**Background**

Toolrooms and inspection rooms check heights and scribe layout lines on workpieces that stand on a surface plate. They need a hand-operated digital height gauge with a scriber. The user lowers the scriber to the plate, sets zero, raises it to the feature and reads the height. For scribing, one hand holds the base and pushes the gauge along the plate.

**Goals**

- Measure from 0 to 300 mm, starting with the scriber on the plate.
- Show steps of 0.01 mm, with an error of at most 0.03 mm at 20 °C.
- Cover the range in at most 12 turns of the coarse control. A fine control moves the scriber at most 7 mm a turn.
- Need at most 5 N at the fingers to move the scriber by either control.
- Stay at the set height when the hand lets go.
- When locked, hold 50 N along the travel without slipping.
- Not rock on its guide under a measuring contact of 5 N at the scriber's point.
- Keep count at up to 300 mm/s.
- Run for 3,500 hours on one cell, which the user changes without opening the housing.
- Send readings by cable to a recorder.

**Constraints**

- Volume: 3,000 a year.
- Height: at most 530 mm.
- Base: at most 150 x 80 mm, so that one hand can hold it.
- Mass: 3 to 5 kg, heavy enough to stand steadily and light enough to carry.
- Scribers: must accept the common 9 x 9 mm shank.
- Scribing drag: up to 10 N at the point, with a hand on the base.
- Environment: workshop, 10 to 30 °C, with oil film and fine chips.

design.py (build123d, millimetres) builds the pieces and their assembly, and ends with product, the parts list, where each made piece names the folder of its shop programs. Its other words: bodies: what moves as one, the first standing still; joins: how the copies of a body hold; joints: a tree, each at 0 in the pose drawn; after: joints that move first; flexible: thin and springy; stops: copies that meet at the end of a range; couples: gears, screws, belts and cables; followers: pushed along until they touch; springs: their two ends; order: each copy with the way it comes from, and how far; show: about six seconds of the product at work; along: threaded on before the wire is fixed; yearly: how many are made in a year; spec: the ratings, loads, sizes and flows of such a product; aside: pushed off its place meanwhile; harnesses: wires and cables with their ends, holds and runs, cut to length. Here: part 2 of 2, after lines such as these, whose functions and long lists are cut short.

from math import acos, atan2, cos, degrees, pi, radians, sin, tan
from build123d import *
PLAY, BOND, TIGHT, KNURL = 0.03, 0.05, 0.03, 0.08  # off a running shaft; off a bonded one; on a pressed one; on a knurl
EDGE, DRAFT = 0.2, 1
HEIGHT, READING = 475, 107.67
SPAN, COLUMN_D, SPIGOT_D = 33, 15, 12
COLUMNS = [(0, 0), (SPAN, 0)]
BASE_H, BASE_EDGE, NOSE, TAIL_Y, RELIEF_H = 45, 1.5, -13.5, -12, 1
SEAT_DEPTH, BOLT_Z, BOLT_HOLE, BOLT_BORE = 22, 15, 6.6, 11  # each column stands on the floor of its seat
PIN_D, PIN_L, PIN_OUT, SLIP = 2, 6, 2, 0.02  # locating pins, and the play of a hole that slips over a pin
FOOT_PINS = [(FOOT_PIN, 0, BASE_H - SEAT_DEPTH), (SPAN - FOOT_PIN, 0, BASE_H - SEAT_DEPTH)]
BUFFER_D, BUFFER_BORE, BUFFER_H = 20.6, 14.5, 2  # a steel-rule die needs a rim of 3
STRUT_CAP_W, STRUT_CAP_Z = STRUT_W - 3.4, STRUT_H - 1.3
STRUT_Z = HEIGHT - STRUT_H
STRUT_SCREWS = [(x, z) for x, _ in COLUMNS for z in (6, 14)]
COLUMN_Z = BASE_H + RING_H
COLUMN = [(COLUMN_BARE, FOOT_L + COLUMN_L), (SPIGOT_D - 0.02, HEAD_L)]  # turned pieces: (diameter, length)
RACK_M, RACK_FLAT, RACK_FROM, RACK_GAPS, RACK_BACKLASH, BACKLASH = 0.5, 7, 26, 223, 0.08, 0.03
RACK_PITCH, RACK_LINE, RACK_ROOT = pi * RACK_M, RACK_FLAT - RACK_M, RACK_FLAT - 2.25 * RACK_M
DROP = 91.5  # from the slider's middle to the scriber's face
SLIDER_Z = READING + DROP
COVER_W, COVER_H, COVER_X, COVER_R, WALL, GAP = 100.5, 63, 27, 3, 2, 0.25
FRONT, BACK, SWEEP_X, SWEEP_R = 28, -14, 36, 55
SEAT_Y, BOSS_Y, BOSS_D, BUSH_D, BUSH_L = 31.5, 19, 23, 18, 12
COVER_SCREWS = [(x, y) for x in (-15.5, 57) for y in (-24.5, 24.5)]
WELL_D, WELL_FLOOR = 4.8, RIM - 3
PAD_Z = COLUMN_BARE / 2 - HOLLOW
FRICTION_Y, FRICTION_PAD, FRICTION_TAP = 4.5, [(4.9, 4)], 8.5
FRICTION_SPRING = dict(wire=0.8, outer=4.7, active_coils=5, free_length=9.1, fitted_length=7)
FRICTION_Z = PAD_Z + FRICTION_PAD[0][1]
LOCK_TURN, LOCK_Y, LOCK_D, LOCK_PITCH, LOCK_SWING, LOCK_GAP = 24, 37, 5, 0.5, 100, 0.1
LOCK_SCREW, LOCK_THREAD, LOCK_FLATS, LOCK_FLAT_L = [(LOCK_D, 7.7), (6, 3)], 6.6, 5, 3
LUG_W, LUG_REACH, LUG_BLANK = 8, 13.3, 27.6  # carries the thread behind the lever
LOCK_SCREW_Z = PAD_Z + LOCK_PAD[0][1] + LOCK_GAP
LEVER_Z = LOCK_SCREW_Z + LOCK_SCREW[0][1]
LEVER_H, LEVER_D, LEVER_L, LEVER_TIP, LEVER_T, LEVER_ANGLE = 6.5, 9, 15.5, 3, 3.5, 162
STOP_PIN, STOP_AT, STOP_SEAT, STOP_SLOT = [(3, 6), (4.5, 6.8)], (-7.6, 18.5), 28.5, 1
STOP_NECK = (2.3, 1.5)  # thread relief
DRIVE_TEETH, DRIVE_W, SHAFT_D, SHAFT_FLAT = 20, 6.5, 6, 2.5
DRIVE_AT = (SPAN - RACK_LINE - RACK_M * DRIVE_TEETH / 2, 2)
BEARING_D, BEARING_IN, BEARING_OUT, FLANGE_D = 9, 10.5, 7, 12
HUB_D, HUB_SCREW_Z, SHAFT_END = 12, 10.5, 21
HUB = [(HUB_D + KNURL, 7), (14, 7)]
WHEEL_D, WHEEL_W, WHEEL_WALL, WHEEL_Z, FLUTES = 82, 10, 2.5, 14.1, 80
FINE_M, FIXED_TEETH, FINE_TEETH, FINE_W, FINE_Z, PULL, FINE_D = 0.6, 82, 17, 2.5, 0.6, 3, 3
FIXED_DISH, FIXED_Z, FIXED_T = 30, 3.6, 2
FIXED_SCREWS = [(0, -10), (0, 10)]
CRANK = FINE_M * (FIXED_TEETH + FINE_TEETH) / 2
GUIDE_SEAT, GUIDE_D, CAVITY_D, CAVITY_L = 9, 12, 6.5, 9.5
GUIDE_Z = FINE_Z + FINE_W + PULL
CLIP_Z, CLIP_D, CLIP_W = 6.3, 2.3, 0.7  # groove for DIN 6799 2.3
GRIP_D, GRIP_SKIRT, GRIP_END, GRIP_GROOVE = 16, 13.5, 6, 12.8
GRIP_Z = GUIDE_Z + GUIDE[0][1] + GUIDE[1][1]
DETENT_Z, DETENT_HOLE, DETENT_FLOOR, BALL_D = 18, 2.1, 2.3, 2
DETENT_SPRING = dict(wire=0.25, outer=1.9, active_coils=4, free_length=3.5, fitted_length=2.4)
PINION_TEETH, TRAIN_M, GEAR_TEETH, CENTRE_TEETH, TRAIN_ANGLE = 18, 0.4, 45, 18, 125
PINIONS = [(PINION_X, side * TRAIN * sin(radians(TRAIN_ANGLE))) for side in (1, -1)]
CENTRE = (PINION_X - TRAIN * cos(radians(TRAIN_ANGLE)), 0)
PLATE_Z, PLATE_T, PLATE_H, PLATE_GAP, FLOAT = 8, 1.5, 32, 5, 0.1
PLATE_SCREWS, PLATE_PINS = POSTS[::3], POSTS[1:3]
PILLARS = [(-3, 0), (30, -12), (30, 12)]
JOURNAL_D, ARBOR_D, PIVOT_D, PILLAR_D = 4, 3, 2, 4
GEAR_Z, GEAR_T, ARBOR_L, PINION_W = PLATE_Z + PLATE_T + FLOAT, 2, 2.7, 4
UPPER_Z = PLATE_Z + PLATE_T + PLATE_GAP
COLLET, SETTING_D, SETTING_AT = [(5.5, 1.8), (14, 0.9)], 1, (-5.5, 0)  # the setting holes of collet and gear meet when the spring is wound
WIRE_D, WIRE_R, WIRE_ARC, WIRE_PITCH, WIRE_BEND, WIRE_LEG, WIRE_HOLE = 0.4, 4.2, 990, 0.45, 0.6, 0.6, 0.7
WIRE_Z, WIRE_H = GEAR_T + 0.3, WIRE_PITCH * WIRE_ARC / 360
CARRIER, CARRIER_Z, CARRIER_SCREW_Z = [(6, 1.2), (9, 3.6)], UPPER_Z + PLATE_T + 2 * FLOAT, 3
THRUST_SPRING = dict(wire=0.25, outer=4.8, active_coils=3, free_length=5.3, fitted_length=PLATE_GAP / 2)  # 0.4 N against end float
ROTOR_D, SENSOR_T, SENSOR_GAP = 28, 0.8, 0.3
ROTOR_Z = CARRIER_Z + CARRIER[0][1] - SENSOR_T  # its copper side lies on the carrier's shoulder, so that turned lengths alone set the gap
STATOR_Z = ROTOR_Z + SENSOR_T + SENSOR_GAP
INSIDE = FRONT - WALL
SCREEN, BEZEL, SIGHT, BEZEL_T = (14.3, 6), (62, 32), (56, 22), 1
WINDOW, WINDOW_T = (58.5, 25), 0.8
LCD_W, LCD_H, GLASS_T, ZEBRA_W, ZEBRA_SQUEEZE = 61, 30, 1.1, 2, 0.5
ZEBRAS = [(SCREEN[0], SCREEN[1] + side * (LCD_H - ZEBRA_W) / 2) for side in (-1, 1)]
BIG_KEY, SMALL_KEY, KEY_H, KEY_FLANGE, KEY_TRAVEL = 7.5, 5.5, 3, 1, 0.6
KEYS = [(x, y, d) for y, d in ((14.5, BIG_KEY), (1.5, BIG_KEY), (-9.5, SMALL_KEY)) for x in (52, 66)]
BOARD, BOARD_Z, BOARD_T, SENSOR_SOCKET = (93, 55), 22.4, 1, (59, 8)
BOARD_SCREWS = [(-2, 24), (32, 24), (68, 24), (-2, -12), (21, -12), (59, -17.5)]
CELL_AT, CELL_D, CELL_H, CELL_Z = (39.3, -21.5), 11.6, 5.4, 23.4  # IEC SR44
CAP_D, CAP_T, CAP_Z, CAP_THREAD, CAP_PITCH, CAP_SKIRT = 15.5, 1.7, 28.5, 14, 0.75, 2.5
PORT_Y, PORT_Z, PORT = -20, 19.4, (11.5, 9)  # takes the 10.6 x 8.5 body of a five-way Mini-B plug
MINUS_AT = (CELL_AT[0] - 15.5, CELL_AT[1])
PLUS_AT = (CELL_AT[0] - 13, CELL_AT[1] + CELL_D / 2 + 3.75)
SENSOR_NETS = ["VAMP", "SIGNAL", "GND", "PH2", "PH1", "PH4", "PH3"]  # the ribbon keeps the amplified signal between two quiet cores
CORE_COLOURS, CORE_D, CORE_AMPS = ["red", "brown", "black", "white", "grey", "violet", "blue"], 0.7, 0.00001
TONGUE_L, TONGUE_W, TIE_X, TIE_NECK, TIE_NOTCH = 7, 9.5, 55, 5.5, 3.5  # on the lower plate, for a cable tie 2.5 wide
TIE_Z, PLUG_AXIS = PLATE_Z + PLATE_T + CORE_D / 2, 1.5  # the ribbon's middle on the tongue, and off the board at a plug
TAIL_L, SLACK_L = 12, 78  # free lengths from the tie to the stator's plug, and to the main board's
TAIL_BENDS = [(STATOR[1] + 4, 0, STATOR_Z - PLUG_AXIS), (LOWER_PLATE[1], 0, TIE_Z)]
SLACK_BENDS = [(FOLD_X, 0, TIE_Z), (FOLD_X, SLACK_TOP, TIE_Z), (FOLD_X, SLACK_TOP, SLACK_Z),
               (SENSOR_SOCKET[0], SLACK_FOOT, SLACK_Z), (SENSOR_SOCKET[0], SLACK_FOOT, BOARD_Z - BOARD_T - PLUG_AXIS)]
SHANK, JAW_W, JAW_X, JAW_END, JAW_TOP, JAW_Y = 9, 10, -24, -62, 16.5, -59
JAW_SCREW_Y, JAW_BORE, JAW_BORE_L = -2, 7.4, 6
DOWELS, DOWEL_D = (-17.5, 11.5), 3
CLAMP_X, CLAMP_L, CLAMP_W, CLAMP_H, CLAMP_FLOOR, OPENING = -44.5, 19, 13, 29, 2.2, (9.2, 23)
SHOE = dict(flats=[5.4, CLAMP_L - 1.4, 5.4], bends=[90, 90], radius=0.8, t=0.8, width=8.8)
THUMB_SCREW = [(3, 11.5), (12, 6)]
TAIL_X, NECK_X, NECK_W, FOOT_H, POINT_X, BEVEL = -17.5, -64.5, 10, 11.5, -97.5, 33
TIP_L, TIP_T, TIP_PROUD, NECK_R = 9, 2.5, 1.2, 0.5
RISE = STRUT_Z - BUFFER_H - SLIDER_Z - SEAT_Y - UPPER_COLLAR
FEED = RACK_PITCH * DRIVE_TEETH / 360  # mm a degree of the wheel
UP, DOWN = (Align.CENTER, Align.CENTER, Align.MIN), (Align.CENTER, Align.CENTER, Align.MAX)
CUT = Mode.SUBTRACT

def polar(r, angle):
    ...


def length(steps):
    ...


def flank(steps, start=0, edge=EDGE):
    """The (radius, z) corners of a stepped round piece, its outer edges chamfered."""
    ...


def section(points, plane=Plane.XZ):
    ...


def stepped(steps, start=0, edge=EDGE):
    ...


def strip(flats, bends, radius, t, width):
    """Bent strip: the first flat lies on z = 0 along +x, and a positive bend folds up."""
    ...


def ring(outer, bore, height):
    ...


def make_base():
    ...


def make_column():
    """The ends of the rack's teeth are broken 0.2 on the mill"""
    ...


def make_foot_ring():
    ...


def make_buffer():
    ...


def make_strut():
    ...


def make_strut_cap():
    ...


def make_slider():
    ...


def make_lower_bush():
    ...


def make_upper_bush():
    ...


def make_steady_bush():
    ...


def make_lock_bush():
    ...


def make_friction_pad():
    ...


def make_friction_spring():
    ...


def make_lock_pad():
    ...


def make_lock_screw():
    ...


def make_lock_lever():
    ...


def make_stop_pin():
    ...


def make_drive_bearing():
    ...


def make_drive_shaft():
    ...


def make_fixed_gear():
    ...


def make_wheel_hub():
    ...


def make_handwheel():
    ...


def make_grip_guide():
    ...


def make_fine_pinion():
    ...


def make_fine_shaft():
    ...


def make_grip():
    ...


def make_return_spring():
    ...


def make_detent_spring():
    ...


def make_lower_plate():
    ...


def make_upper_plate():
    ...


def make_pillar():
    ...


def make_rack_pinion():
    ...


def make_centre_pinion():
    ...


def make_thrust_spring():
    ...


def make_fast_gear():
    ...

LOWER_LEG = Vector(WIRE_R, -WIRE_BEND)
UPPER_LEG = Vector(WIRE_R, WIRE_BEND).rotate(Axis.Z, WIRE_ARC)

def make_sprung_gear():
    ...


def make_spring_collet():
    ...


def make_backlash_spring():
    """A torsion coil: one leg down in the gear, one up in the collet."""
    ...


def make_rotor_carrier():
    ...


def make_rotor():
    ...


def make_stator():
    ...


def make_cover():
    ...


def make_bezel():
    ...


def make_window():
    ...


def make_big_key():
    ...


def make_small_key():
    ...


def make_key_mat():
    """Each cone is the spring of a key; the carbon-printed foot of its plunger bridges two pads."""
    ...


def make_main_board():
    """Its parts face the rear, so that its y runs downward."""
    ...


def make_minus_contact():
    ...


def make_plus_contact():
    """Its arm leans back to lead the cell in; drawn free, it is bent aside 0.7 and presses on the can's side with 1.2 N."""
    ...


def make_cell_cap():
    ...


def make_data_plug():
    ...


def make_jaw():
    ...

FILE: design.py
def make_clamp():
    """Its opening runs along z, and y is up from the face on which the scriber lies."""
    with BuildPart() as part:
        with BuildSketch() as outline:
            with Locations((0, -CLAMP_FLOOR)):
                RectangleRounded(CLAMP_W, CLAMP_H, 0.8, align=(Align.CENTER, Align.MIN))
            Rectangle(*OPENING, align=(Align.CENTER, Align.MIN), mode=CUT)
        extrude(amount=CLAMP_L / 2, both=True)
        Cylinder(THUMB_SCREW[0][0] / 2, CLAMP_H, rotation=(-90, 0, 0), align=UP, mode=CUT)
    return part.part


def make_shoe():
    return strip(**SHOE)


THUMB_FLANK = flank(THUMB_SCREW, edge=0.3)[:2] + flank(THUMB_SCREW, edge=0.8)[2:]  # a broad tip and a well-broken head


def make_thumb_screw():
    with BuildPart() as part:
        revolve(section([(0, 0), *THUMB_FLANK, (0, length(THUMB_SCREW))]), Axis.Z)
        with Locations((0, 0, length(THUMB_SCREW))):
            Hole(4, 0.4)
    return part.part


def scriber_outline(stock=0, root=NECK_R):
    """The origin is the scribing edge; the bevel and the top of the shank carry the stock."""
    run, top = 1 / tan(radians(BEVEL)), DROP + JAW_Y
    neck, tail = NECK_X - POINT_X, TAIL_X - POINT_X
    corners = [((TIP_PROUD - stock) * run, TIP_PROUD, 0), (neck + NECK_W, TIP_PROUD, 4),
               (neck + NECK_W, top - SHANK, root), (tail, top - SHANK, 4.4), (tail, top + stock, 4.4), (neck, top + stock, 1),
               (neck, FOOT_H, 2.5), ((FOOT_H - stock) * run, FOOT_H, 0)]
    with BuildSketch() as sketch:
        Polygon([c[:2] for c in corners], align=None)
        for x, y, radius in corners:
            if radius:
                fillet(sketch.vertices().sort_by_distance((x, y))[0], radius)
    return sketch.sketch


def make_scriber():
    with BuildPart() as part:
        extrude(scriber_outline(), SHANK / 2, both=True)
        Box(TIP_L, TIP_T, SHANK, align=(Align.MIN, Align.MIN, Align.CENTER), mode=CUT)  # seat and shoulder for the tip
    return part.part


def make_scriber_tip():
    with BuildPart() as part:
        extrude(section([(0, 0), (TIP_L, 0), (TIP_L, TIP_T), (TIP_T / tan(radians(BEVEL)), TIP_T)]), SHANK / 2, both=True)
    return part.part


# ---------------------------------------------------------------- bought parts
def screw(d, l, head_d, head_h, socket=0):
    with BuildPart() as part:
        Cylinder(d / 2, l, align=DOWN)
        if head_h:
            Cylinder(head_d / 2, head_h, align=UP)
        if socket:
            with BuildSketch(Plane.XY.offset(head_h)):
                RegularPolygon(socket / 2, 6, major_radius=False)
            extrude(amount=-d / 2, mode=CUT)
    return part.part


def make_lcd():
    with BuildPart() as part:
        Box(LCD_W, LCD_H, GLASS_T, align=DOWN)
        Box(LCD_W, LCD_H - 2 * ZEBRA_W - 0.2, 2 * GLASS_T, align=DOWN)
    return part.part


def make_cell():
    with BuildPart() as part:
        revolve(stepped([(9, 0.3), (CELL_D, CELL_H - 0.3)], edge=0.25), Axis.Z)
    return part.part


# ---------------------------------------------------------------- places
SLIDER = Pos(0, 0, SLIDER_Z) * Rot(90, 0, 0)
FRICTION = Pos(0, FRICTION_Y, 0) * Rot(0, -90, 0)
REAR = SLIDER * Pos(*DRIVE_AT, BACK) * Rot(180, 0, 0)
GRIP = REAR * Pos(CRANK, 0, 0)
DETENT = GRIP * Pos(0, 0, GUIDE_Z + DETENT_Z) * Rot(0, 90, 0)
LOCK_AXIS = Pos(SPAN, LOCK_Y, 0) * Rot(0, -LOCK_TURN, 0)
LOCK = SLIDER * LOCK_AXIS
STOP = LOCK_AXIS * Pos(STOP_AT[0], STOP_SEAT - LOCK_Y, STOP_AT[1]) * Rot(-90, 0, 0)
PORT_FACE = Pos(COVER_X + COVER_W / 2, PORT_Y, BACK) * Rot(0, -DRAFT, 0) * Pos(0, 0, PORT_Z - BACK) * Plane.YZ.location
THUMB = Pos(CLAMP_X, 0, SLIDER_Z + JAW_Y + JAW_W + SHOE["t"])


def on_slider(at, z, turn=0):
    return SLIDER * Pos(*at, z) * Rot(0, 0, turn)


def in_rack(y, count):
    """The turn that sets a tooth of a pinion at height y into a gap of the rack."""
    return (SLIDER_Z + y - COLUMN_Z - RACK_FROM) % RACK_PITCH / RACK_PITCH * 360 / count


def in_train(angle):
    """The turn that meshes a gear, which lies at this angle from it, with the centre pinion."""
    return angle + 180 + (180 + angle * CENTRE_TEETH) / GEAR_TEETH


def point(place, *local):
    return list((place * Pos(*(local or (0, 0, 0)))).position)


DRIVE = REAR * Rot(0, 0, in_rack(DRIVE_AT[1], DRIVE_TEETH))
SPRUNG = on_slider(PINIONS[1], GEAR_Z, in_train(-TRAIN_ANGLE))
SETTING_WINDOW = [(2 * SETTING_D, [Vector(PINIONS[1]) + Vector(SETTING_AT).rotate(Axis.Z, in_train(-TRAIN_ANGLE))])]

if __name__ == "__main__":
    column, foot_ring, buffer, pin = make_column(), make_foot_ring(), make_buffer(), Cylinder(PIN_D / 2, PIN_L, align=UP)
    pillar, rack_pinion, big_key, small_key = make_pillar(), make_rack_pinion(), make_big_key(), make_small_key()
    column_screw, strut_screw, pan_screw = screw(6, 20, 10, 6, 5), screw(4, 8, 0, 0, 2), screw(2.5, 6, 5, 2.1)
    stator_screw, board_screw, cover_screw = screw(2, 5, 4, 1.6), screw(2, 5, 4, 1.6, 1.5), screw(2.2, 9.5, 4.2, 1.8)
    zebra = Box(LCD_W, ZEBRA_W, INSIDE - GLASS_T - BOARD_Z + ZEBRA_SQUEEZE, align=UP)
    assembly = Compound(children=[
        Location() * make_base(),  # Base-1
        *[Pos(at) * Pos(0, 0, PIN_OUT - PIN_L) * pin for at in FOOT_PINS],  # Column pin
        *[Pos(*at, BASE_H) * foot_ring for at in COLUMNS],  # Foot ring
        Pos(0, 0, COLUMN_Z) * column,  # Column-1
        Pos(SPAN, 0, COLUMN_Z) * Rot(0, 0, 180) * column,  # Column-2
        *[Pos(*at, BOLT_Z) * Rot(180, 0, 0) * column_screw for at in COLUMNS],  # Column screw
        *[Pos(*at, STRUT_Z - BUFFER_H) * buffer for at in COLUMNS],  # Buffer
        Pos(0, 0, STRUT_Z) * make_strut(),  # Strut-1
        *[Pos(x, COLUMN[1][0] / 2 + 8, STRUT_Z + z) * Rot(-90, 0, 0) * strut_screw for x, z in STRUT_SCREWS],  # Strut screw
        Pos(SPAN / 2, 0, STRUT_Z + STRUT_CAP_Z) * make_strut_cap(),  # Strut cap-1
        SLIDER * make_slider(),  # Slider-1
        Pos(0, 0, SLIDER_Z + SEAT_Y) * make_upper_bush(),  # Upper bush-1
        Pos(SPAN, 0, SLIDER_Z + SEAT_Y) * Rot(0, 0, -LOCK_TURN) * make_lock_bush(),  # Lock bush-1
        Pos(0, 0, SLIDER_Z - SEAT_Y) * Rot(180, 0, 0) * make_lower_bush(),  # Lower bush-1
        Pos(SPAN, 0, SLIDER_Z - SEAT_Y) * Rot(180, 0, 0) * make_steady_bush(),  # Steady bush-1
        SLIDER * FRICTION * Pos(0, 0, PAD_Z) * make_friction_pad(),  # Friction pad-1
        SLIDER * FRICTION * Pos(0, 0, FRICTION_Z) * make_friction_spring(),  # Friction spring-1
        SLIDER * FRICTION * Pos(0, 0, FRICTION_Z + FRICTION_SPRING["fitted_length"] + 5) * screw(6, 5, 0, 0, 3),  # Friction screw-1
        LOCK * Pos(0, 0, PAD_Z) * make_lock_pad(),  # Lock pad-1
        LOCK * Pos(0, 0, LOCK_SCREW_Z) * Rot(0, 0, LEVER_ANGLE) * make_lock_screw(),  # Lock screw-1
        LOCK * Pos(0, 0, LEVER_Z) * Rot(0, 0, LEVER_ANGLE) * make_lock_lever(),  # Lock lever-1
        LOCK * Pos(0, 0, LEVER_Z + LEVER_H - 2.5) * screw(2.5, 5, 4.5, 2.5, 2),  # Lever screw-1
        SLIDER * STOP * make_stop_pin(),  # Stop pin-1
        REAR * make_drive_bearing(),  # Drive bearing-1
        DRIVE * Pos(0, 0, -BEARING_IN - DRIVE_W) * make_drive_shaft(),  # Drive shaft-1
        REAR * make_fixed_gear(),  # Fixed gear-1
        *[REAR * Pos(*at, FIXED_T) * pan_screw for at in FIXED_SCREWS],  # Gear screw
        DRIVE * Pos(0, 0, WHEEL_Z - HUB[0][1]) * make_wheel_hub(),  # Wheel hub-1
        DRIVE * Pos(-SHAFT_FLAT - 4, 0, WHEEL_Z - HUB[0][1] + HUB_SCREW_Z) * Rot(0, -90, 0) * screw(3, 4, 0, 0, 1.5),  # Hub screw-1
        REAR * Pos(0, 0, WHEEL_Z) * make_handwheel(),  # Handwheel-1
        GRIP * Pos(0, 0, GUIDE_Z) * make_grip_guide(),  # Grip guide-1
        GRIP * Pos(0, 0, FINE_Z) * make_fine_pinion(),  # Fine pinion-1
        GRIP * Pos(0, 0, FINE_Z) * make_fine_shaft(),  # Fine shaft-1
        GRIP * Pos(0, 0, FINE_Z + CLIP_Z + 0.1) * ring(6, CLIP_D, 0.6),  # Spring clip-1
        GRIP * Pos(0, 0, FINE_Z + CLIP_Z + CLIP_W) * make_return_spring(),  # Return spring-1
        GRIP * Pos(0, 0, GRIP_Z) * make_grip(),  # Grip-1
        DETENT * Pos(0, 0, DETENT_FLOOR) * make_detent_spring(),  # Detent spring-1
        DETENT * Pos(0, 0, (GRIP_GROOVE - BALL_D) / 2) * Sphere(BALL_D / 2),  # Detent ball-1
        on_slider((0, 0), PLATE_Z) * make_lower_plate(),  # Lower plate-1
        *[on_slider(at, PLATE_Z + PLATE_T) * pan_screw for at in PLATE_SCREWS],  # Plate screw
        *[on_slider(at, PLATE_Z + PIN_OUT - PIN_L) * pin for at in PLATE_PINS],  # Plate pin
        *[on_slider(at, PLATE_Z) * pillar for at in PILLARS],  # Pillar
        *[on_slider(at, -PINION_W / 2, in_rack(at[1], PINION_TEETH)) * rack_pinion for at in PINIONS],  # Rack pinion
        on_slider(PINIONS[0], GEAR_Z, in_train(TRAIN_ANGLE)) * make_fast_gear(),  # Fast gear-1
        SPRUNG * make_sprung_gear(),  # Sprung gear-1
        SPRUNG * Pos(0, 0, WIRE_Z) * make_backlash_spring(),  # Backlash spring-1
        SPRUNG * Pos(0, 0, GEAR_T + FLOAT) * make_spring_collet(),  # Spring collet-1
        on_slider(CENTRE, PLATE_Z) * make_centre_pinion(),  # Centre pinion-1
        on_slider(CENTRE, UPPER_Z - THRUST_SPRING["fitted_length"]) * make_thrust_spring(),  # Thrust spring-1
        on_slider((0, 0), UPPER_Z) * make_upper_plate(),  # Upper plate-1
        on_slider(CENTRE, CARRIER_Z) * make_rotor_carrier(),  # Rotor carrier-1
        on_slider(CENTRE, CARRIER_Z + CARRIER_SCREW_Z) * Pos((PIVOT_D - PLAY) / 2 + 3, 0, 0) * Rot(0, 90, 0) * screw(2, 3, 0, 0, 0.9),  # Carrier screw-1
        on_slider(CENTRE, ROTOR_Z) * make_rotor(),  # Rotor-1
        on_slider((0, 0), STATOR_Z + SENSOR_T) * Rot(180, 0, 0) * make_stator(),  # Stator-1
        *[on_slider(at, STATOR_Z + SENSOR_T) * stator_screw for at in PILLARS],  # Stator screw
        SLIDER * make_cover(),  # Cover-1
        *[on_slider(at, WELL_FLOOR) * Rot(180, 0, 0) * cover_screw for at in COVER_SCREWS],  # Cover screw
        on_slider(SCREEN, FRONT - BEZEL_T) * make_bezel(),  # Bezel-1
        on_slider(SCREEN, FRONT - BEZEL_T - WINDOW_T) * make_window(),  # Window-1
        on_slider(SCREEN, INSIDE) * make_lcd(),  # LCD-1
        *[on_slider(at, BOARD_Z - ZEBRA_SQUEEZE / 2) * zebra for at in ZEBRAS],  # Elastomer connector
        on_slider(KEYS[0][:2], INSIDE) * big_key,  # Green key-1
        on_slider(KEYS[1][:2], INSIDE) * big_key,  # Yellow key-1
        *[on_slider(k[:2], INSIDE) * big_key for k in KEYS[2:4]],  # Grey key
        *[on_slider(k[:2], INSIDE) * small_key for k in KEYS[4:]],  # Small key
        on_slider((0, 0), BOARD_Z) * make_key_mat(),  # Key mat-1
        on_slider((0, 0), BOARD_Z) * Rot(180, 0, 0) * make_main_board(),  # Main board-1
        *[on_slider(at, BOARD_Z - BOARD_T) * Rot(180, 0, 0) * board_screw for at in BOARD_SCREWS],  # Board screw
        on_slider(MINUS_AT, BOARD_Z) * make_minus_contact(),  # Minus contact-1
        on_slider(PLUS_AT, BOARD_Z, -90) * make_plus_contact(),  # Plus contact-1
        on_slider(CELL_AT, CELL_Z) * make_cell(),  # Cell-1
        on_slider(CELL_AT, CAP_Z) * make_cell_cap(),  # Cell cap-1
        SLIDER * PORT_FACE * make_data_plug(),  # Data plug-1
        on_slider((JAW_X, JAW_Y), 0) * make_jaw(),  # Jaw-1
        *[on_slider((JAW_X - 4, y), 0) * Rot(0, 90, 0) * Cylinder(DOWEL_D / 2, 10, align=UP) for y in DOWELS],  # Dowel
        on_slider((JAW_X - JAW_W + JAW_BORE_L, JAW_SCREW_Y), 0) * Rot(0, -90, 0) * screw(4, 12, 7, 4, 3),  # Jaw screw-1
        on_slider((CLAMP_X, JAW_Y - SHANK), 0) * Rot(0, 90, 0) * make_clamp(),  # Clamp-1
        THUMB * Pos(-CLAMP_L / 2 - 0.1 - SHOE["t"], 0, SHOE["flats"][0] + SHOE["radius"]) * Rot(0, 90, 0) * make_shoe(),  # Shoe-1
        THUMB * make_thumb_screw(),  # Thumb screw-1
        on_slider((POINT_X, -DROP), 0) * make_scriber(),  # Scriber-1
        Pos(POINT_X, 0, READING) * make_scriber_tip(),  # Scriber tip-1
    ])

MADE = [  # material, finish, pieces
    ("cast iron", "#8f8d8b paint", ["Base"]),
    ("alloy steel 42CrMo4", "chrome", ["Column"]),
    ("stainless steel 420", "stainless steel", ["Drive shaft", "Rack pinion", "Centre pinion", "Jaw"]),
    ("stainless steel 303", "stainless steel", ["Foot ring", "Lock screw", "Stop pin", "Fine shaft", "Clamp"]),
    ("steel C45", "nickel", ["Scriber", "Thumb screw"]),
    ("tungsten carbide", "tungsten carbide", ["Scriber tip"]),
    ("spring steel", "steel", ["Friction spring", "Return spring", "Detent spring", "Backlash spring", "Thrust spring"]),
    ("aluminium A380", "#b9b9be paint", ["Strut", "Slider"]),
    ("zinc", "chrome", ["Lock lever"]),
    ("phosphor bronze", "nickel", ["Upper bush", "Lock bush", "Lower bush", "Steady bush"]),
    ("phosphor bronze", "bronze", ["Friction pad"]),
    ("phosphor bronze", "gold", ["Minus contact", "Plus contact"]),
    ("brass C360", "brass", ["Lock pad", "Drive bearing", "Wheel hub", "Grip guide", "Fine pinion", "Pillar", "Fast gear", "Sprung gear", "Spring collet", "Rotor carrier"]),
    ("brass C260", "brass", ["Lower plate", "Upper plate", "Shoe"]),
    ("ABS", "#d2d2d5 plastic", ["Cover", "Cell cap"]),
    ("ABS", "#232668 plastic", ["Handwheel", "Bezel"]),
    ("ABS", "#85868e plastic", ["Strut cap", "Small key"]),
    ("PBT-GF30", "black plastic", ["Fixed gear"]),
    ("acetal (POM)", "black plastic", ["Grip"]),
    ("PC", "clear", ["Window"]),
    ("silicone", "grey rubber", ["Key mat"]),
    ("rubber NBR", "grey rubber", ["Data plug"]),
    ("rubber NBR", "black rubber", ["Buffer"]),
    ("FR4", "green plastic", ["Main board", "Stator", "Rotor"])]
STANDARD = {"Column screw": "ISO4762 M6x20", "Strut screw": "ISO4026 M4x8", "Gear screw": "ISO7045 M2.5x6", "Plate screw": "ISO7045 M2.5x6",
            "Hub screw": "ISO4026 M3x4", "Spring clip": "DIN6799 2.3", "Detent ball": "BALL 2",
            "Carrier screw": "ISO4026 M2x3", "Stator screw": "ISO7045 M2x5", "Cover screw": "TAPPING 2.2x9.5",
            "Dowel": "ISO2338 3x10", "Column pin": "ISO2338 2x6", "Plate pin": "ISO2338 2x6", "Friction screw": "ISO4026 M6x5"}
KEY_COPIES = {"power": "Green key-1", "zero": "Yellow key-1", "preset": "Grey key-1", "hold": "Grey key-2", "shift": "Small key-1", "digit": "Small key-2"}
ABOVE, BELOW, FORE, AFT, LEFT, RIGHT = [0, 0, 1], [0, 0, -1], [0, -1, 0], [0, 1, 0], [-1, 0, 0], [1, 0, 0]
LOCK_OUT = [*polar(1, -90 - LOCK_TURN), 0]


def copies(name, count):
    return [f"{name}-{k + 1}" for k in range(count)]


def put(names, way, travel):
    return {"put": [names] if isinstance(names, str) else names, "from": way, "travel": travel}


def group(name, first, *steps):
    return {"group": name, "steps": [{"put": [first]}, *steps]}


def joint(name, kind, on, at, axis, **more):
    return {"name": name, "type": kind, "on": on, "moves": name, "at": at, "axis": axis, **more}


def thread(male, d, pitch, start, end):
    return [{"male": male, "d": d, "pitch": pitch, "from": list(start), "to": list(end)}]


THREADS = {  # between two made pieces
    "Lock bush": thread(False, LOCK_D, LOCK_PITCH, (0, -LUG_REACH, LOCK_Y - SEAT_Y), (0, -COLUMN_D / 2, LOCK_Y - SEAT_Y)),
    "Lock screw": thread(True, LOCK_D, LOCK_PITCH, (0, 0, 0), (0, 0, LOCK_THREAD)),
    "Slider": thread(False, 3, 0.5, point(STOP), point(STOP, 0, 0, -6)),
    "Stop pin": thread(True, 3, 0.5, (0, 0, -STOP_NECK[1]), (0, 0, -STOP_PIN[0][1])),
    "Clamp": thread(False, 3, 0.5, (0, OPENING[1], 0), (0, CLAMP_H - CLAMP_FLOOR, 0)),
    "Thumb screw": thread(True, 3, 0.5, (0, 0, 0), (0, 0, 10)),
    "Cover": thread(False, CAP_THREAD, CAP_PITCH, (*CELL_AT, CAP_Z), (*CELL_AT, CAP_Z - CAP_SKIRT)),
    "Cell cap": thread(True, CAP_THREAD, CAP_PITCH, (0, 0, 0), (0, 0, -CAP_SKIRT))}

product = {
    "name": "Digital double-column height gauge, 300 mm",
    "yearly": 3000,
    "pieces": {
        **{name: {"folder": name.lower().replace(" ", "_"), "material": material, "finish": finish,
                  **({"threads": THREADS[name]} if name in THREADS else {}),
                  **({"flexible": True} if name in ("Backlash spring", "Minus contact", "Plus contact") else {})}
           for material, finish, names in MADE for name in names},
        **{name: {"folder": "big_key", "material": "ABS", "finish": f"{colour} plastic"}
           for name, colour in (("Green key", "#14a89c"), ("Yellow key", "#cfc61e"), ("Grey key", "#85868e"))},
        **{name: {"bought": size} for name, size in STANDARD.items()},
        "Lever screw": {"bought": "ISO4762 M2.5x5", "finish": "blackened steel"},
        "Jaw screw": {"bought": "ISO4762 M4x12", "finish": "blackened steel"},
        "Board screw": {"bought": "thread-forming pan screw for plastics 2 x 5", "material": "steel", "finish": "zinc steel", "grams": 0.25,
                        "threads": thread(True, 2, -0.9, (0, 0, 0), (0, 0, -5))},
        "LCD": {"bought": "reflective LCD glass 61 x 30, six digits, 18 contacts", "material": "glass", "finish": "#a6aaa2 plastic", "grams": 9},
        "Elastomer connector": {"bought": "sponge-sided elastomer connector strip 61 x 2 x 3", "material": "silicone", "finish": "black rubber", "grams": 0.4},
        "Cell": {"bought": "SR44 button cell 1.55 V 160 mAh", "material": "steel", "finish": "nickel", "grams": 2.2}},
    "bodies": {
        "frame": ["Base-1"],
        "slider": ["Slider-1", "Upper bush-1", "Lock bush-1", "Lower bush-1", "Steady bush-1", "Friction pad-1", "Friction spring-1",
                   "Friction screw-1", "Lock pad-1", "Stop pin-1", "Drive bearing-1", *copies("Plate pin", 2),
                   "Fixed gear-1", *copies("Gear screw", 2), "Lower plate-1", "Upper plate-1", *copies("Plate screw", 2), *copies("Pillar", 3),
                   "Thrust spring-1", "Stator-1", *copies("Stator screw", 3), "Cover-1", *copies("Cover screw", 4), "Bezel-1", "Window-1", "LCD-1",
                   *copies("Elastomer connector", 2), "Key mat-1", "Main board-1", *copies("Board screw", 6), "Minus contact-1", "Plus contact-1",
                   "Cell-1", "Cell cap-1", "Data plug-1", "Jaw-1", *copies("Dowel", 2), "Jaw screw-1"],
        "lock": ["Lock screw-1", "Lock lever-1", "Lever screw-1"],
        "wheel": ["Drive shaft-1", "Wheel hub-1", "Hub screw-1", "Handwheel-1", "Grip guide-1", "Return spring-1", "Detent spring-1"],
        "grip": ["Fine shaft-1", "Fine pinion-1", "Spring clip-1", "Grip-1"],
        "detent": ["Detent ball-1"],
        "upper pinion": ["Rack pinion-1", "Fast gear-1"],
        "lower pinion": ["Rack pinion-2", "Spring collet-1", "Backlash spring-1"],
        "sprung gear": ["Sprung gear-1"],
        "rotor": ["Centre pinion-1", "Rotor carrier-1", "Carrier screw-1", "Rotor-1"],
        "clamp": ["Clamp-1", "Shoe-1"],  # the shoe floats in the clamp, kept by its ears
        "thumb screw": ["Thumb screw-1"],
        "scriber": ["Scriber-1", "Scriber tip-1"],
        **{name: [copy] for name, copy in KEY_COPIES.items()}},
    "joins": [
        # Retaining compound fills the seats while the columns are held square; the bushes cure on the columns, and so stand in line.
        *[[copy, "Base-1", "glue"] for copy in (*copies("Column", 2), *copies("Foot ring", 2))],
        *[[copy, "Slider-1", "glue"] for copy in ("Upper bush-1", "Lock bush-1", "Lower bush-1", "Steady bush-1", "Drive bearing-1")],
        *[[copy, "Base-1", "press"] for copy in copies("Column pin", 2)],
        *[[copy, "Slider-1", "press"] for copy in (*copies("Dowel", 2), *copies("Plate pin", 2))],
        *[[copy, plate_copy, "press"] for copy in copies("Pillar", 3) for plate_copy in ("Lower plate-1", "Upper plate-1")],
        ["Buffer-1", "Column-1", "press"], ["Buffer-2", "Column-2", "press"], ["Strut cap-1", "Strut-1", "glue"],
        # Set screws, gear screws and the lever screw take thread lock as well
        ["Wheel hub-1", "Handwheel-1", "press"], ["Grip guide-1", "Handwheel-1", "press"], ["Fine shaft-1", "Grip-1", "press"],
        ["Fine shaft-1", "Fine pinion-1", "press"],
        ["Rack pinion-1", "Fast gear-1", "press"], ["Rack pinion-2", "Spring collet-1", "press"], ["Rotor-1", "Rotor carrier-1", "glue"],
        ["Bezel-1", "Cover-1", "glue"], ["Window-1", "Bezel-1", "glue"], ["Data plug-1", "Cover-1", "press"],
        ["Minus contact-1", "Main board-1", "solder"], ["Plus contact-1", "Main board-1", "solder"],
        ["Scriber tip-1", "Scriber-1", "solder"]],  # induction silver braze; shank, bevel and measuring face are then finished as one
    "joints": [
        # The stroke ends with the scriber on the surface plate. Without it the lower bushes land on the foot rings, the wheel 2 above the base.
        joint("slider", "slide", "frame", point(SLIDER), ABOVE, range=[-READING, RISE], holds_by=["Friction pad-1", "Column-1"]),
        joint("wheel", "hinge", "slider", point(REAR), AFT, range=[-READING / FEED, RISE / FEED], holds_by=["Friction pad-1", "Column-1"]),
        joint("grip", "turn-slide", "wheel", point(GRIP), AFT, range=[0, PULL], holds_by=["Detent ball-1", "Grip-1"]),
        joint("detent", "slide", "wheel", point(DETENT), RIGHT, range=[-0.3, 0]),
        joint("upper pinion", "hinge", "slider", point(SLIDER, *PINIONS[0], GEAR_Z), FORE),
        joint("lower pinion", "hinge", "slider", point(SPRUNG), FORE),
        joint("sprung gear", "hinge", "slider", point(SPRUNG), FORE),
        joint("rotor", "hinge", "slider", point(SLIDER, *CENTRE, GEAR_Z), FORE),
        joint("lock", "screw", "slider", point(LOCK, 0, 0, LOCK_SCREW_Z), [-c for c in LOCK_OUT], pitch=LOCK_PITCH, range=[0, LOCK_SWING]),
        joint("clamp", "slide", "slider", point(SLIDER, CLAMP_X, JAW_Y, 0), LEFT, range=[0, CLAMP_X + CLAMP_L / 2 - JAW_END], comes_out=True,
              after={"thumb screw": 180}, holds_by=["Shoe-1", "Jaw-1"]),
        # When it is slackened, the screw stays on the shoe, and clamp and scriber sink
        joint("thumb screw", "screw", "clamp", point(THUMB), ABOVE, pitch=0.5, range=[0, 15 * 360], comes_out=True),
        joint("scriber", "slide", "clamp", point(SLIDER, CLAMP_X, JAW_Y, 0), LEFT, range=[0, TAIL_X - CLAMP_X + CLAMP_L / 2], comes_out=True,
              after={"thumb screw": 180}, holds_by=["Clamp-1", "Scriber-1"]),
        # Each key folds its cone of the mat until the plunger meets the board, and the cone returns it
        *[joint(name, "slide", "slider", point(SLIDER, x, y, INSIDE), AFT, range=[0, KEY_TRAVEL]) for name, (x, y, _) in zip(KEY_COPIES, KEYS)]],
    "stops": [
        {"joint": "slider", "at": RISE, "between": ["Upper bush-1", "Buffer-1"]},
        {"joint": "lock", "at": 0, "between": ["Lock lever-1", "Stop pin-1"]},
        {"joint": "lock", "at": LOCK_SWING, "between": ["Lock screw-1", "Lock pad-1"]},  # it touches earlier, and the rest tightens it
        {"joint": "grip.slide", "at": 0, "between": ["Grip-1", "Grip guide-1"]},
        {"joint": "grip.slide", "at": PULL, "between": ["Fine pinion-1", "Grip guide-1"]}],

    "couples": [
        {"follows": "slider", "drive": "wheel", "ratio": FEED, "between": ["Column-2", "Drive shaft-1"]},
        {"follows": "upper pinion", "drive": "slider", "ratio": 360 / (RACK_PITCH * PINION_TEETH), "between": ["Rack pinion-1", "Column-1"]},
        {"follows": "lower pinion", "drive": "slider", "ratio": 360 / (RACK_PITCH * PINION_TEETH), "between": ["Rack pinion-2", "Column-1"]},
        {"follows": "rotor", "drive": "upper pinion", "ratio": -GEAR_TEETH / CENTRE_TEETH, "between": ["Centre pinion-1", "Fast gear-1"]},
        {"follows": "sprung gear", "drive": "rotor", "ratio": -CENTRE_TEETH / GEAR_TEETH, "between": ["Sprung gear-1", "Centre pinion-1"]}],
    "followers": [{"joint": "detent", "between": ["Detent ball-1", "Grip-1"], "toward": 1}],
    "springs": [
        {"copy": "Return spring-1", "from": ["grip", point(GRIP, 0, 0, FINE_Z + CLIP_Z + CLIP_W)], "to": ["wheel", point(GRIP, 0, 0, GUIDE_Z + CAVITY_L)]},
        {"copy": "Detent spring-1", "from": ["wheel", point(DETENT, 0, 0, DETENT_FLOOR)],
         "to": ["detent", point(DETENT, 0, 0, DETENT_FLOOR + DETENT_SPRING["fitted_length"])]},
        {"copy": "Thrust spring-1", "from": ["rotor", point(SLIDER, *CENTRE, UPPER_Z - THRUST_SPRING["fitted_length"])],
         "to": ["slider", point(SLIDER, *CENTRE, UPPER_Z)]},
        {"copy": "Backlash spring-1", "from": ["sprung gear", point(SPRUNG, LOWER_LEG.X, LOWER_LEG.Y, WIRE_Z - WIRE_BEND - WIRE_LEG)],
         "to": ["lower pinion", point(SPRUNG, UPPER_LEG.X, UPPER_LEG.Y, WIRE_Z + WIRE_H + WIRE_BEND + WIRE_LEG)]}],
    # Cell contacts, LCD strips, key mat and data socket sit on the main board, the rotor's electrode floats, and the pillars ground the frame.
    "harnesses": [{
        "name": "Sensor lead", "after": "Stator screw-3",
        "ends": {"stator": {"board": "Stator-1", "ref": "J1"}, "main": {"board": "Main board-1", "ref": "J1"}},
        "holds": {"tie": {"tie": "Lower plate-1", "at": point(SLIDER, TIE_X, 0, TIE_Z), "along": RIGHT, "row": BELOW}},
        "runs": [{"via": ["stator", TAIL_L, *[point(SLIDER, *at) for at in TAIL_BENDS],
                          "tie", SLACK_L, *[point(SLIDER, *at) for at in SLACK_BENDS], "main"], "cover": "bonded", "dressed": True}],
        "wires": [[net, f"stator.{k + 1}", f"main.{k + 1}", f"AWG30 {colour}", CORE_AMPS]
                  for k, (net, colour) in enumerate(zip(SENSOR_NETS, CORE_COLOURS))]}],
    "order": [
        {"put": ["Base-1"]}, put(copies("Column pin", 2), ABOVE, 30), put(copies("Foot ring", 2), ABOVE, 10), put(copies("Column", 2), ABOVE, 30),
        put(copies("Column screw", 2), BELOW, 40),
        group("carriage", "Slider-1", put(["Upper bush-1", "Lock bush-1"], ABOVE, 20), put(["Lower bush-1", "Steady bush-1"], BELOW, 20),
              put("Drive bearing-1", AFT, 20), put(copies("Dowel", 2), LEFT, 15), put(copies("Plate pin", 2), FORE, 20)),
        put("@carriage", ABOVE, 320), put("Friction pad-1", LEFT, 25), put("Friction spring-1", LEFT, 25), put("Friction screw-1", LEFT, 15),
        put(copies("Buffer", 2), ABOVE, 35), put("Strut-1", ABOVE, 35),
        put(copies("Strut screw", 4), AFT, 15), put("Strut cap-1", ABOVE, 10), put("Drive shaft-1", FORE, 60),
        group("sensor", "Lower plate-1", put(copies("Pillar", 3), FORE, 10), put(copies("Rack pinion", 2), AFT, 15),
              put(["Fast gear-1", "Sprung gear-1"], FORE, 15), put("Centre pinion-1", FORE, 15), put("Backlash spring-1", FORE, 15),
              # With both pinions in a setting rack, the collet is wound until a setting pin drops through it into the gear, and is then pressed home.
              put("Spring collet-1", FORE, 15), put("Thrust spring-1", FORE, 15), put("Upper plate-1", FORE, 15)),
        # The setting pin keeps the spring wound until the pinions are in the column's rack; it is then drawn through the upper plate.
        put("@sensor", FORE, 30), put(copies("Plate screw", 2), FORE, 25),
        group("rotor", "Rotor carrier-1", put("Rotor-1", AFT, 10)), put("@rotor", FORE, 15), put("Carrier screw-1", RIGHT, 35),
        put("Stator-1", FORE, 15), put(copies("Stator screw", 3), FORE, 15),  # the sensor lead, folded beforehand, is then plugged in and tied
        group("board", "Main board-1", put(["Minus contact-1", "Plus contact-1"], FORE, 10)),
        group("display", "Cover-1", put("Bezel-1", FORE, 10), put("Window-1", AFT, 50), put("LCD-1", AFT, 50),
              put(copies("Elastomer connector", 2), AFT, 50), put(list(KEY_COPIES.values()), AFT, 50), put("Key mat-1", AFT, 50),
              put("@board", AFT, 50), put(copies("Board screw", 6), AFT, 50)),
        # The lead is plugged into the main board with the cover held off and swung to the right; its S closes as the cover goes on.
        put("@display", FORE, 50), put(copies("Cover screw", 4), AFT, 45),
        put("Fixed gear-1", AFT, 30), put(copies("Gear screw", 2), AFT, 30),
        group("fine shaft", "Fine shaft-1", put("Fine pinion-1", FORE, 10), put("Spring clip-1", LEFT, 10), put("Return spring-1", AFT, 35)),
        group("feed wheel", "Handwheel-1", put(["Wheel hub-1", "Grip guide-1"], AFT, 15), put("@fine shaft", FORE, 40),
              put("Detent spring-1", RIGHT, 10), put("Detent ball-1", RIGHT, 10), {**put("Grip-1", AFT, 25), "aside": {"Detent ball-1": [-0.3, 0, 0]}}),
        put("@feed wheel", AFT, 30), put("Hub screw-1", list(-DRIVE.x_axis.direction), 45),
        put("Stop pin-1", ABOVE, 20), put("Lock pad-1", LOCK_OUT, 25), put("Lock screw-1", LOCK_OUT, 25),
        put("Lock lever-1", LOCK_OUT, 25), put("Lever screw-1", LOCK_OUT, 25),
        put("Jaw-1", LEFT, 15), put("Jaw screw-1", LEFT, 25),
        group("clamp", "Clamp-1", {"put": ["Shoe-1"], "path": [[0, 0, -8], [-30, 0, 0]]}), put("@clamp", LEFT, 35),
        group("tipped scriber", "Scriber-1", put("Scriber tip-1", BELOW, 10)), put("@tipped scriber", LEFT, 50),
        put("Thumb screw-1", ABOVE, 15), put("Cell-1", FORE, 15), put("Cell cap-1", FORE, 15),
        put("Data plug-1", RIGHT, 10)],
    "show": [
        {"move": {"wheel": -READING / FEED}, "seconds": 1.2}, {"move": {"zero": KEY_TRAVEL}, "seconds": 0.2}, {"move": {"zero": 0}, "seconds": 0.2},
        {"move": {"wheel": (300 - READING) / FEED}, "seconds": 2}, {"move": {"wheel": 0}, "seconds": 1.3},
        {"move": {"grip.slide": PULL}, "seconds": 0.2}, {"move": {"wheel": 72, "grip.turn": 72 * FIXED_TEETH / FINE_TEETH}, "seconds": 0.8},
        {"move": {"lock": LOCK_SWING}, "seconds": 0.5}],
    "spec": {"size": [None, None, HEIGHT], "grams": 3900, "volts": 1.5, "watts": 0.00007, "run_hours": 3500,
             "work": [{"drive": "wheel", "by": "hand", "out": "slider", "travel": 300, "newtons": 5}],
             "loads": [{"on": "Scriber tip-1", "newtons": 5, "way": ABOVE, "at": [POINT_X + 2, 0, READING]},
                       {"joint": "lock", "newton_metres": 0.3}],
             "mates": [["Clamp-1", "scriber shank 9 x 9"], ["Cell cap-1", "SR44"]]}}
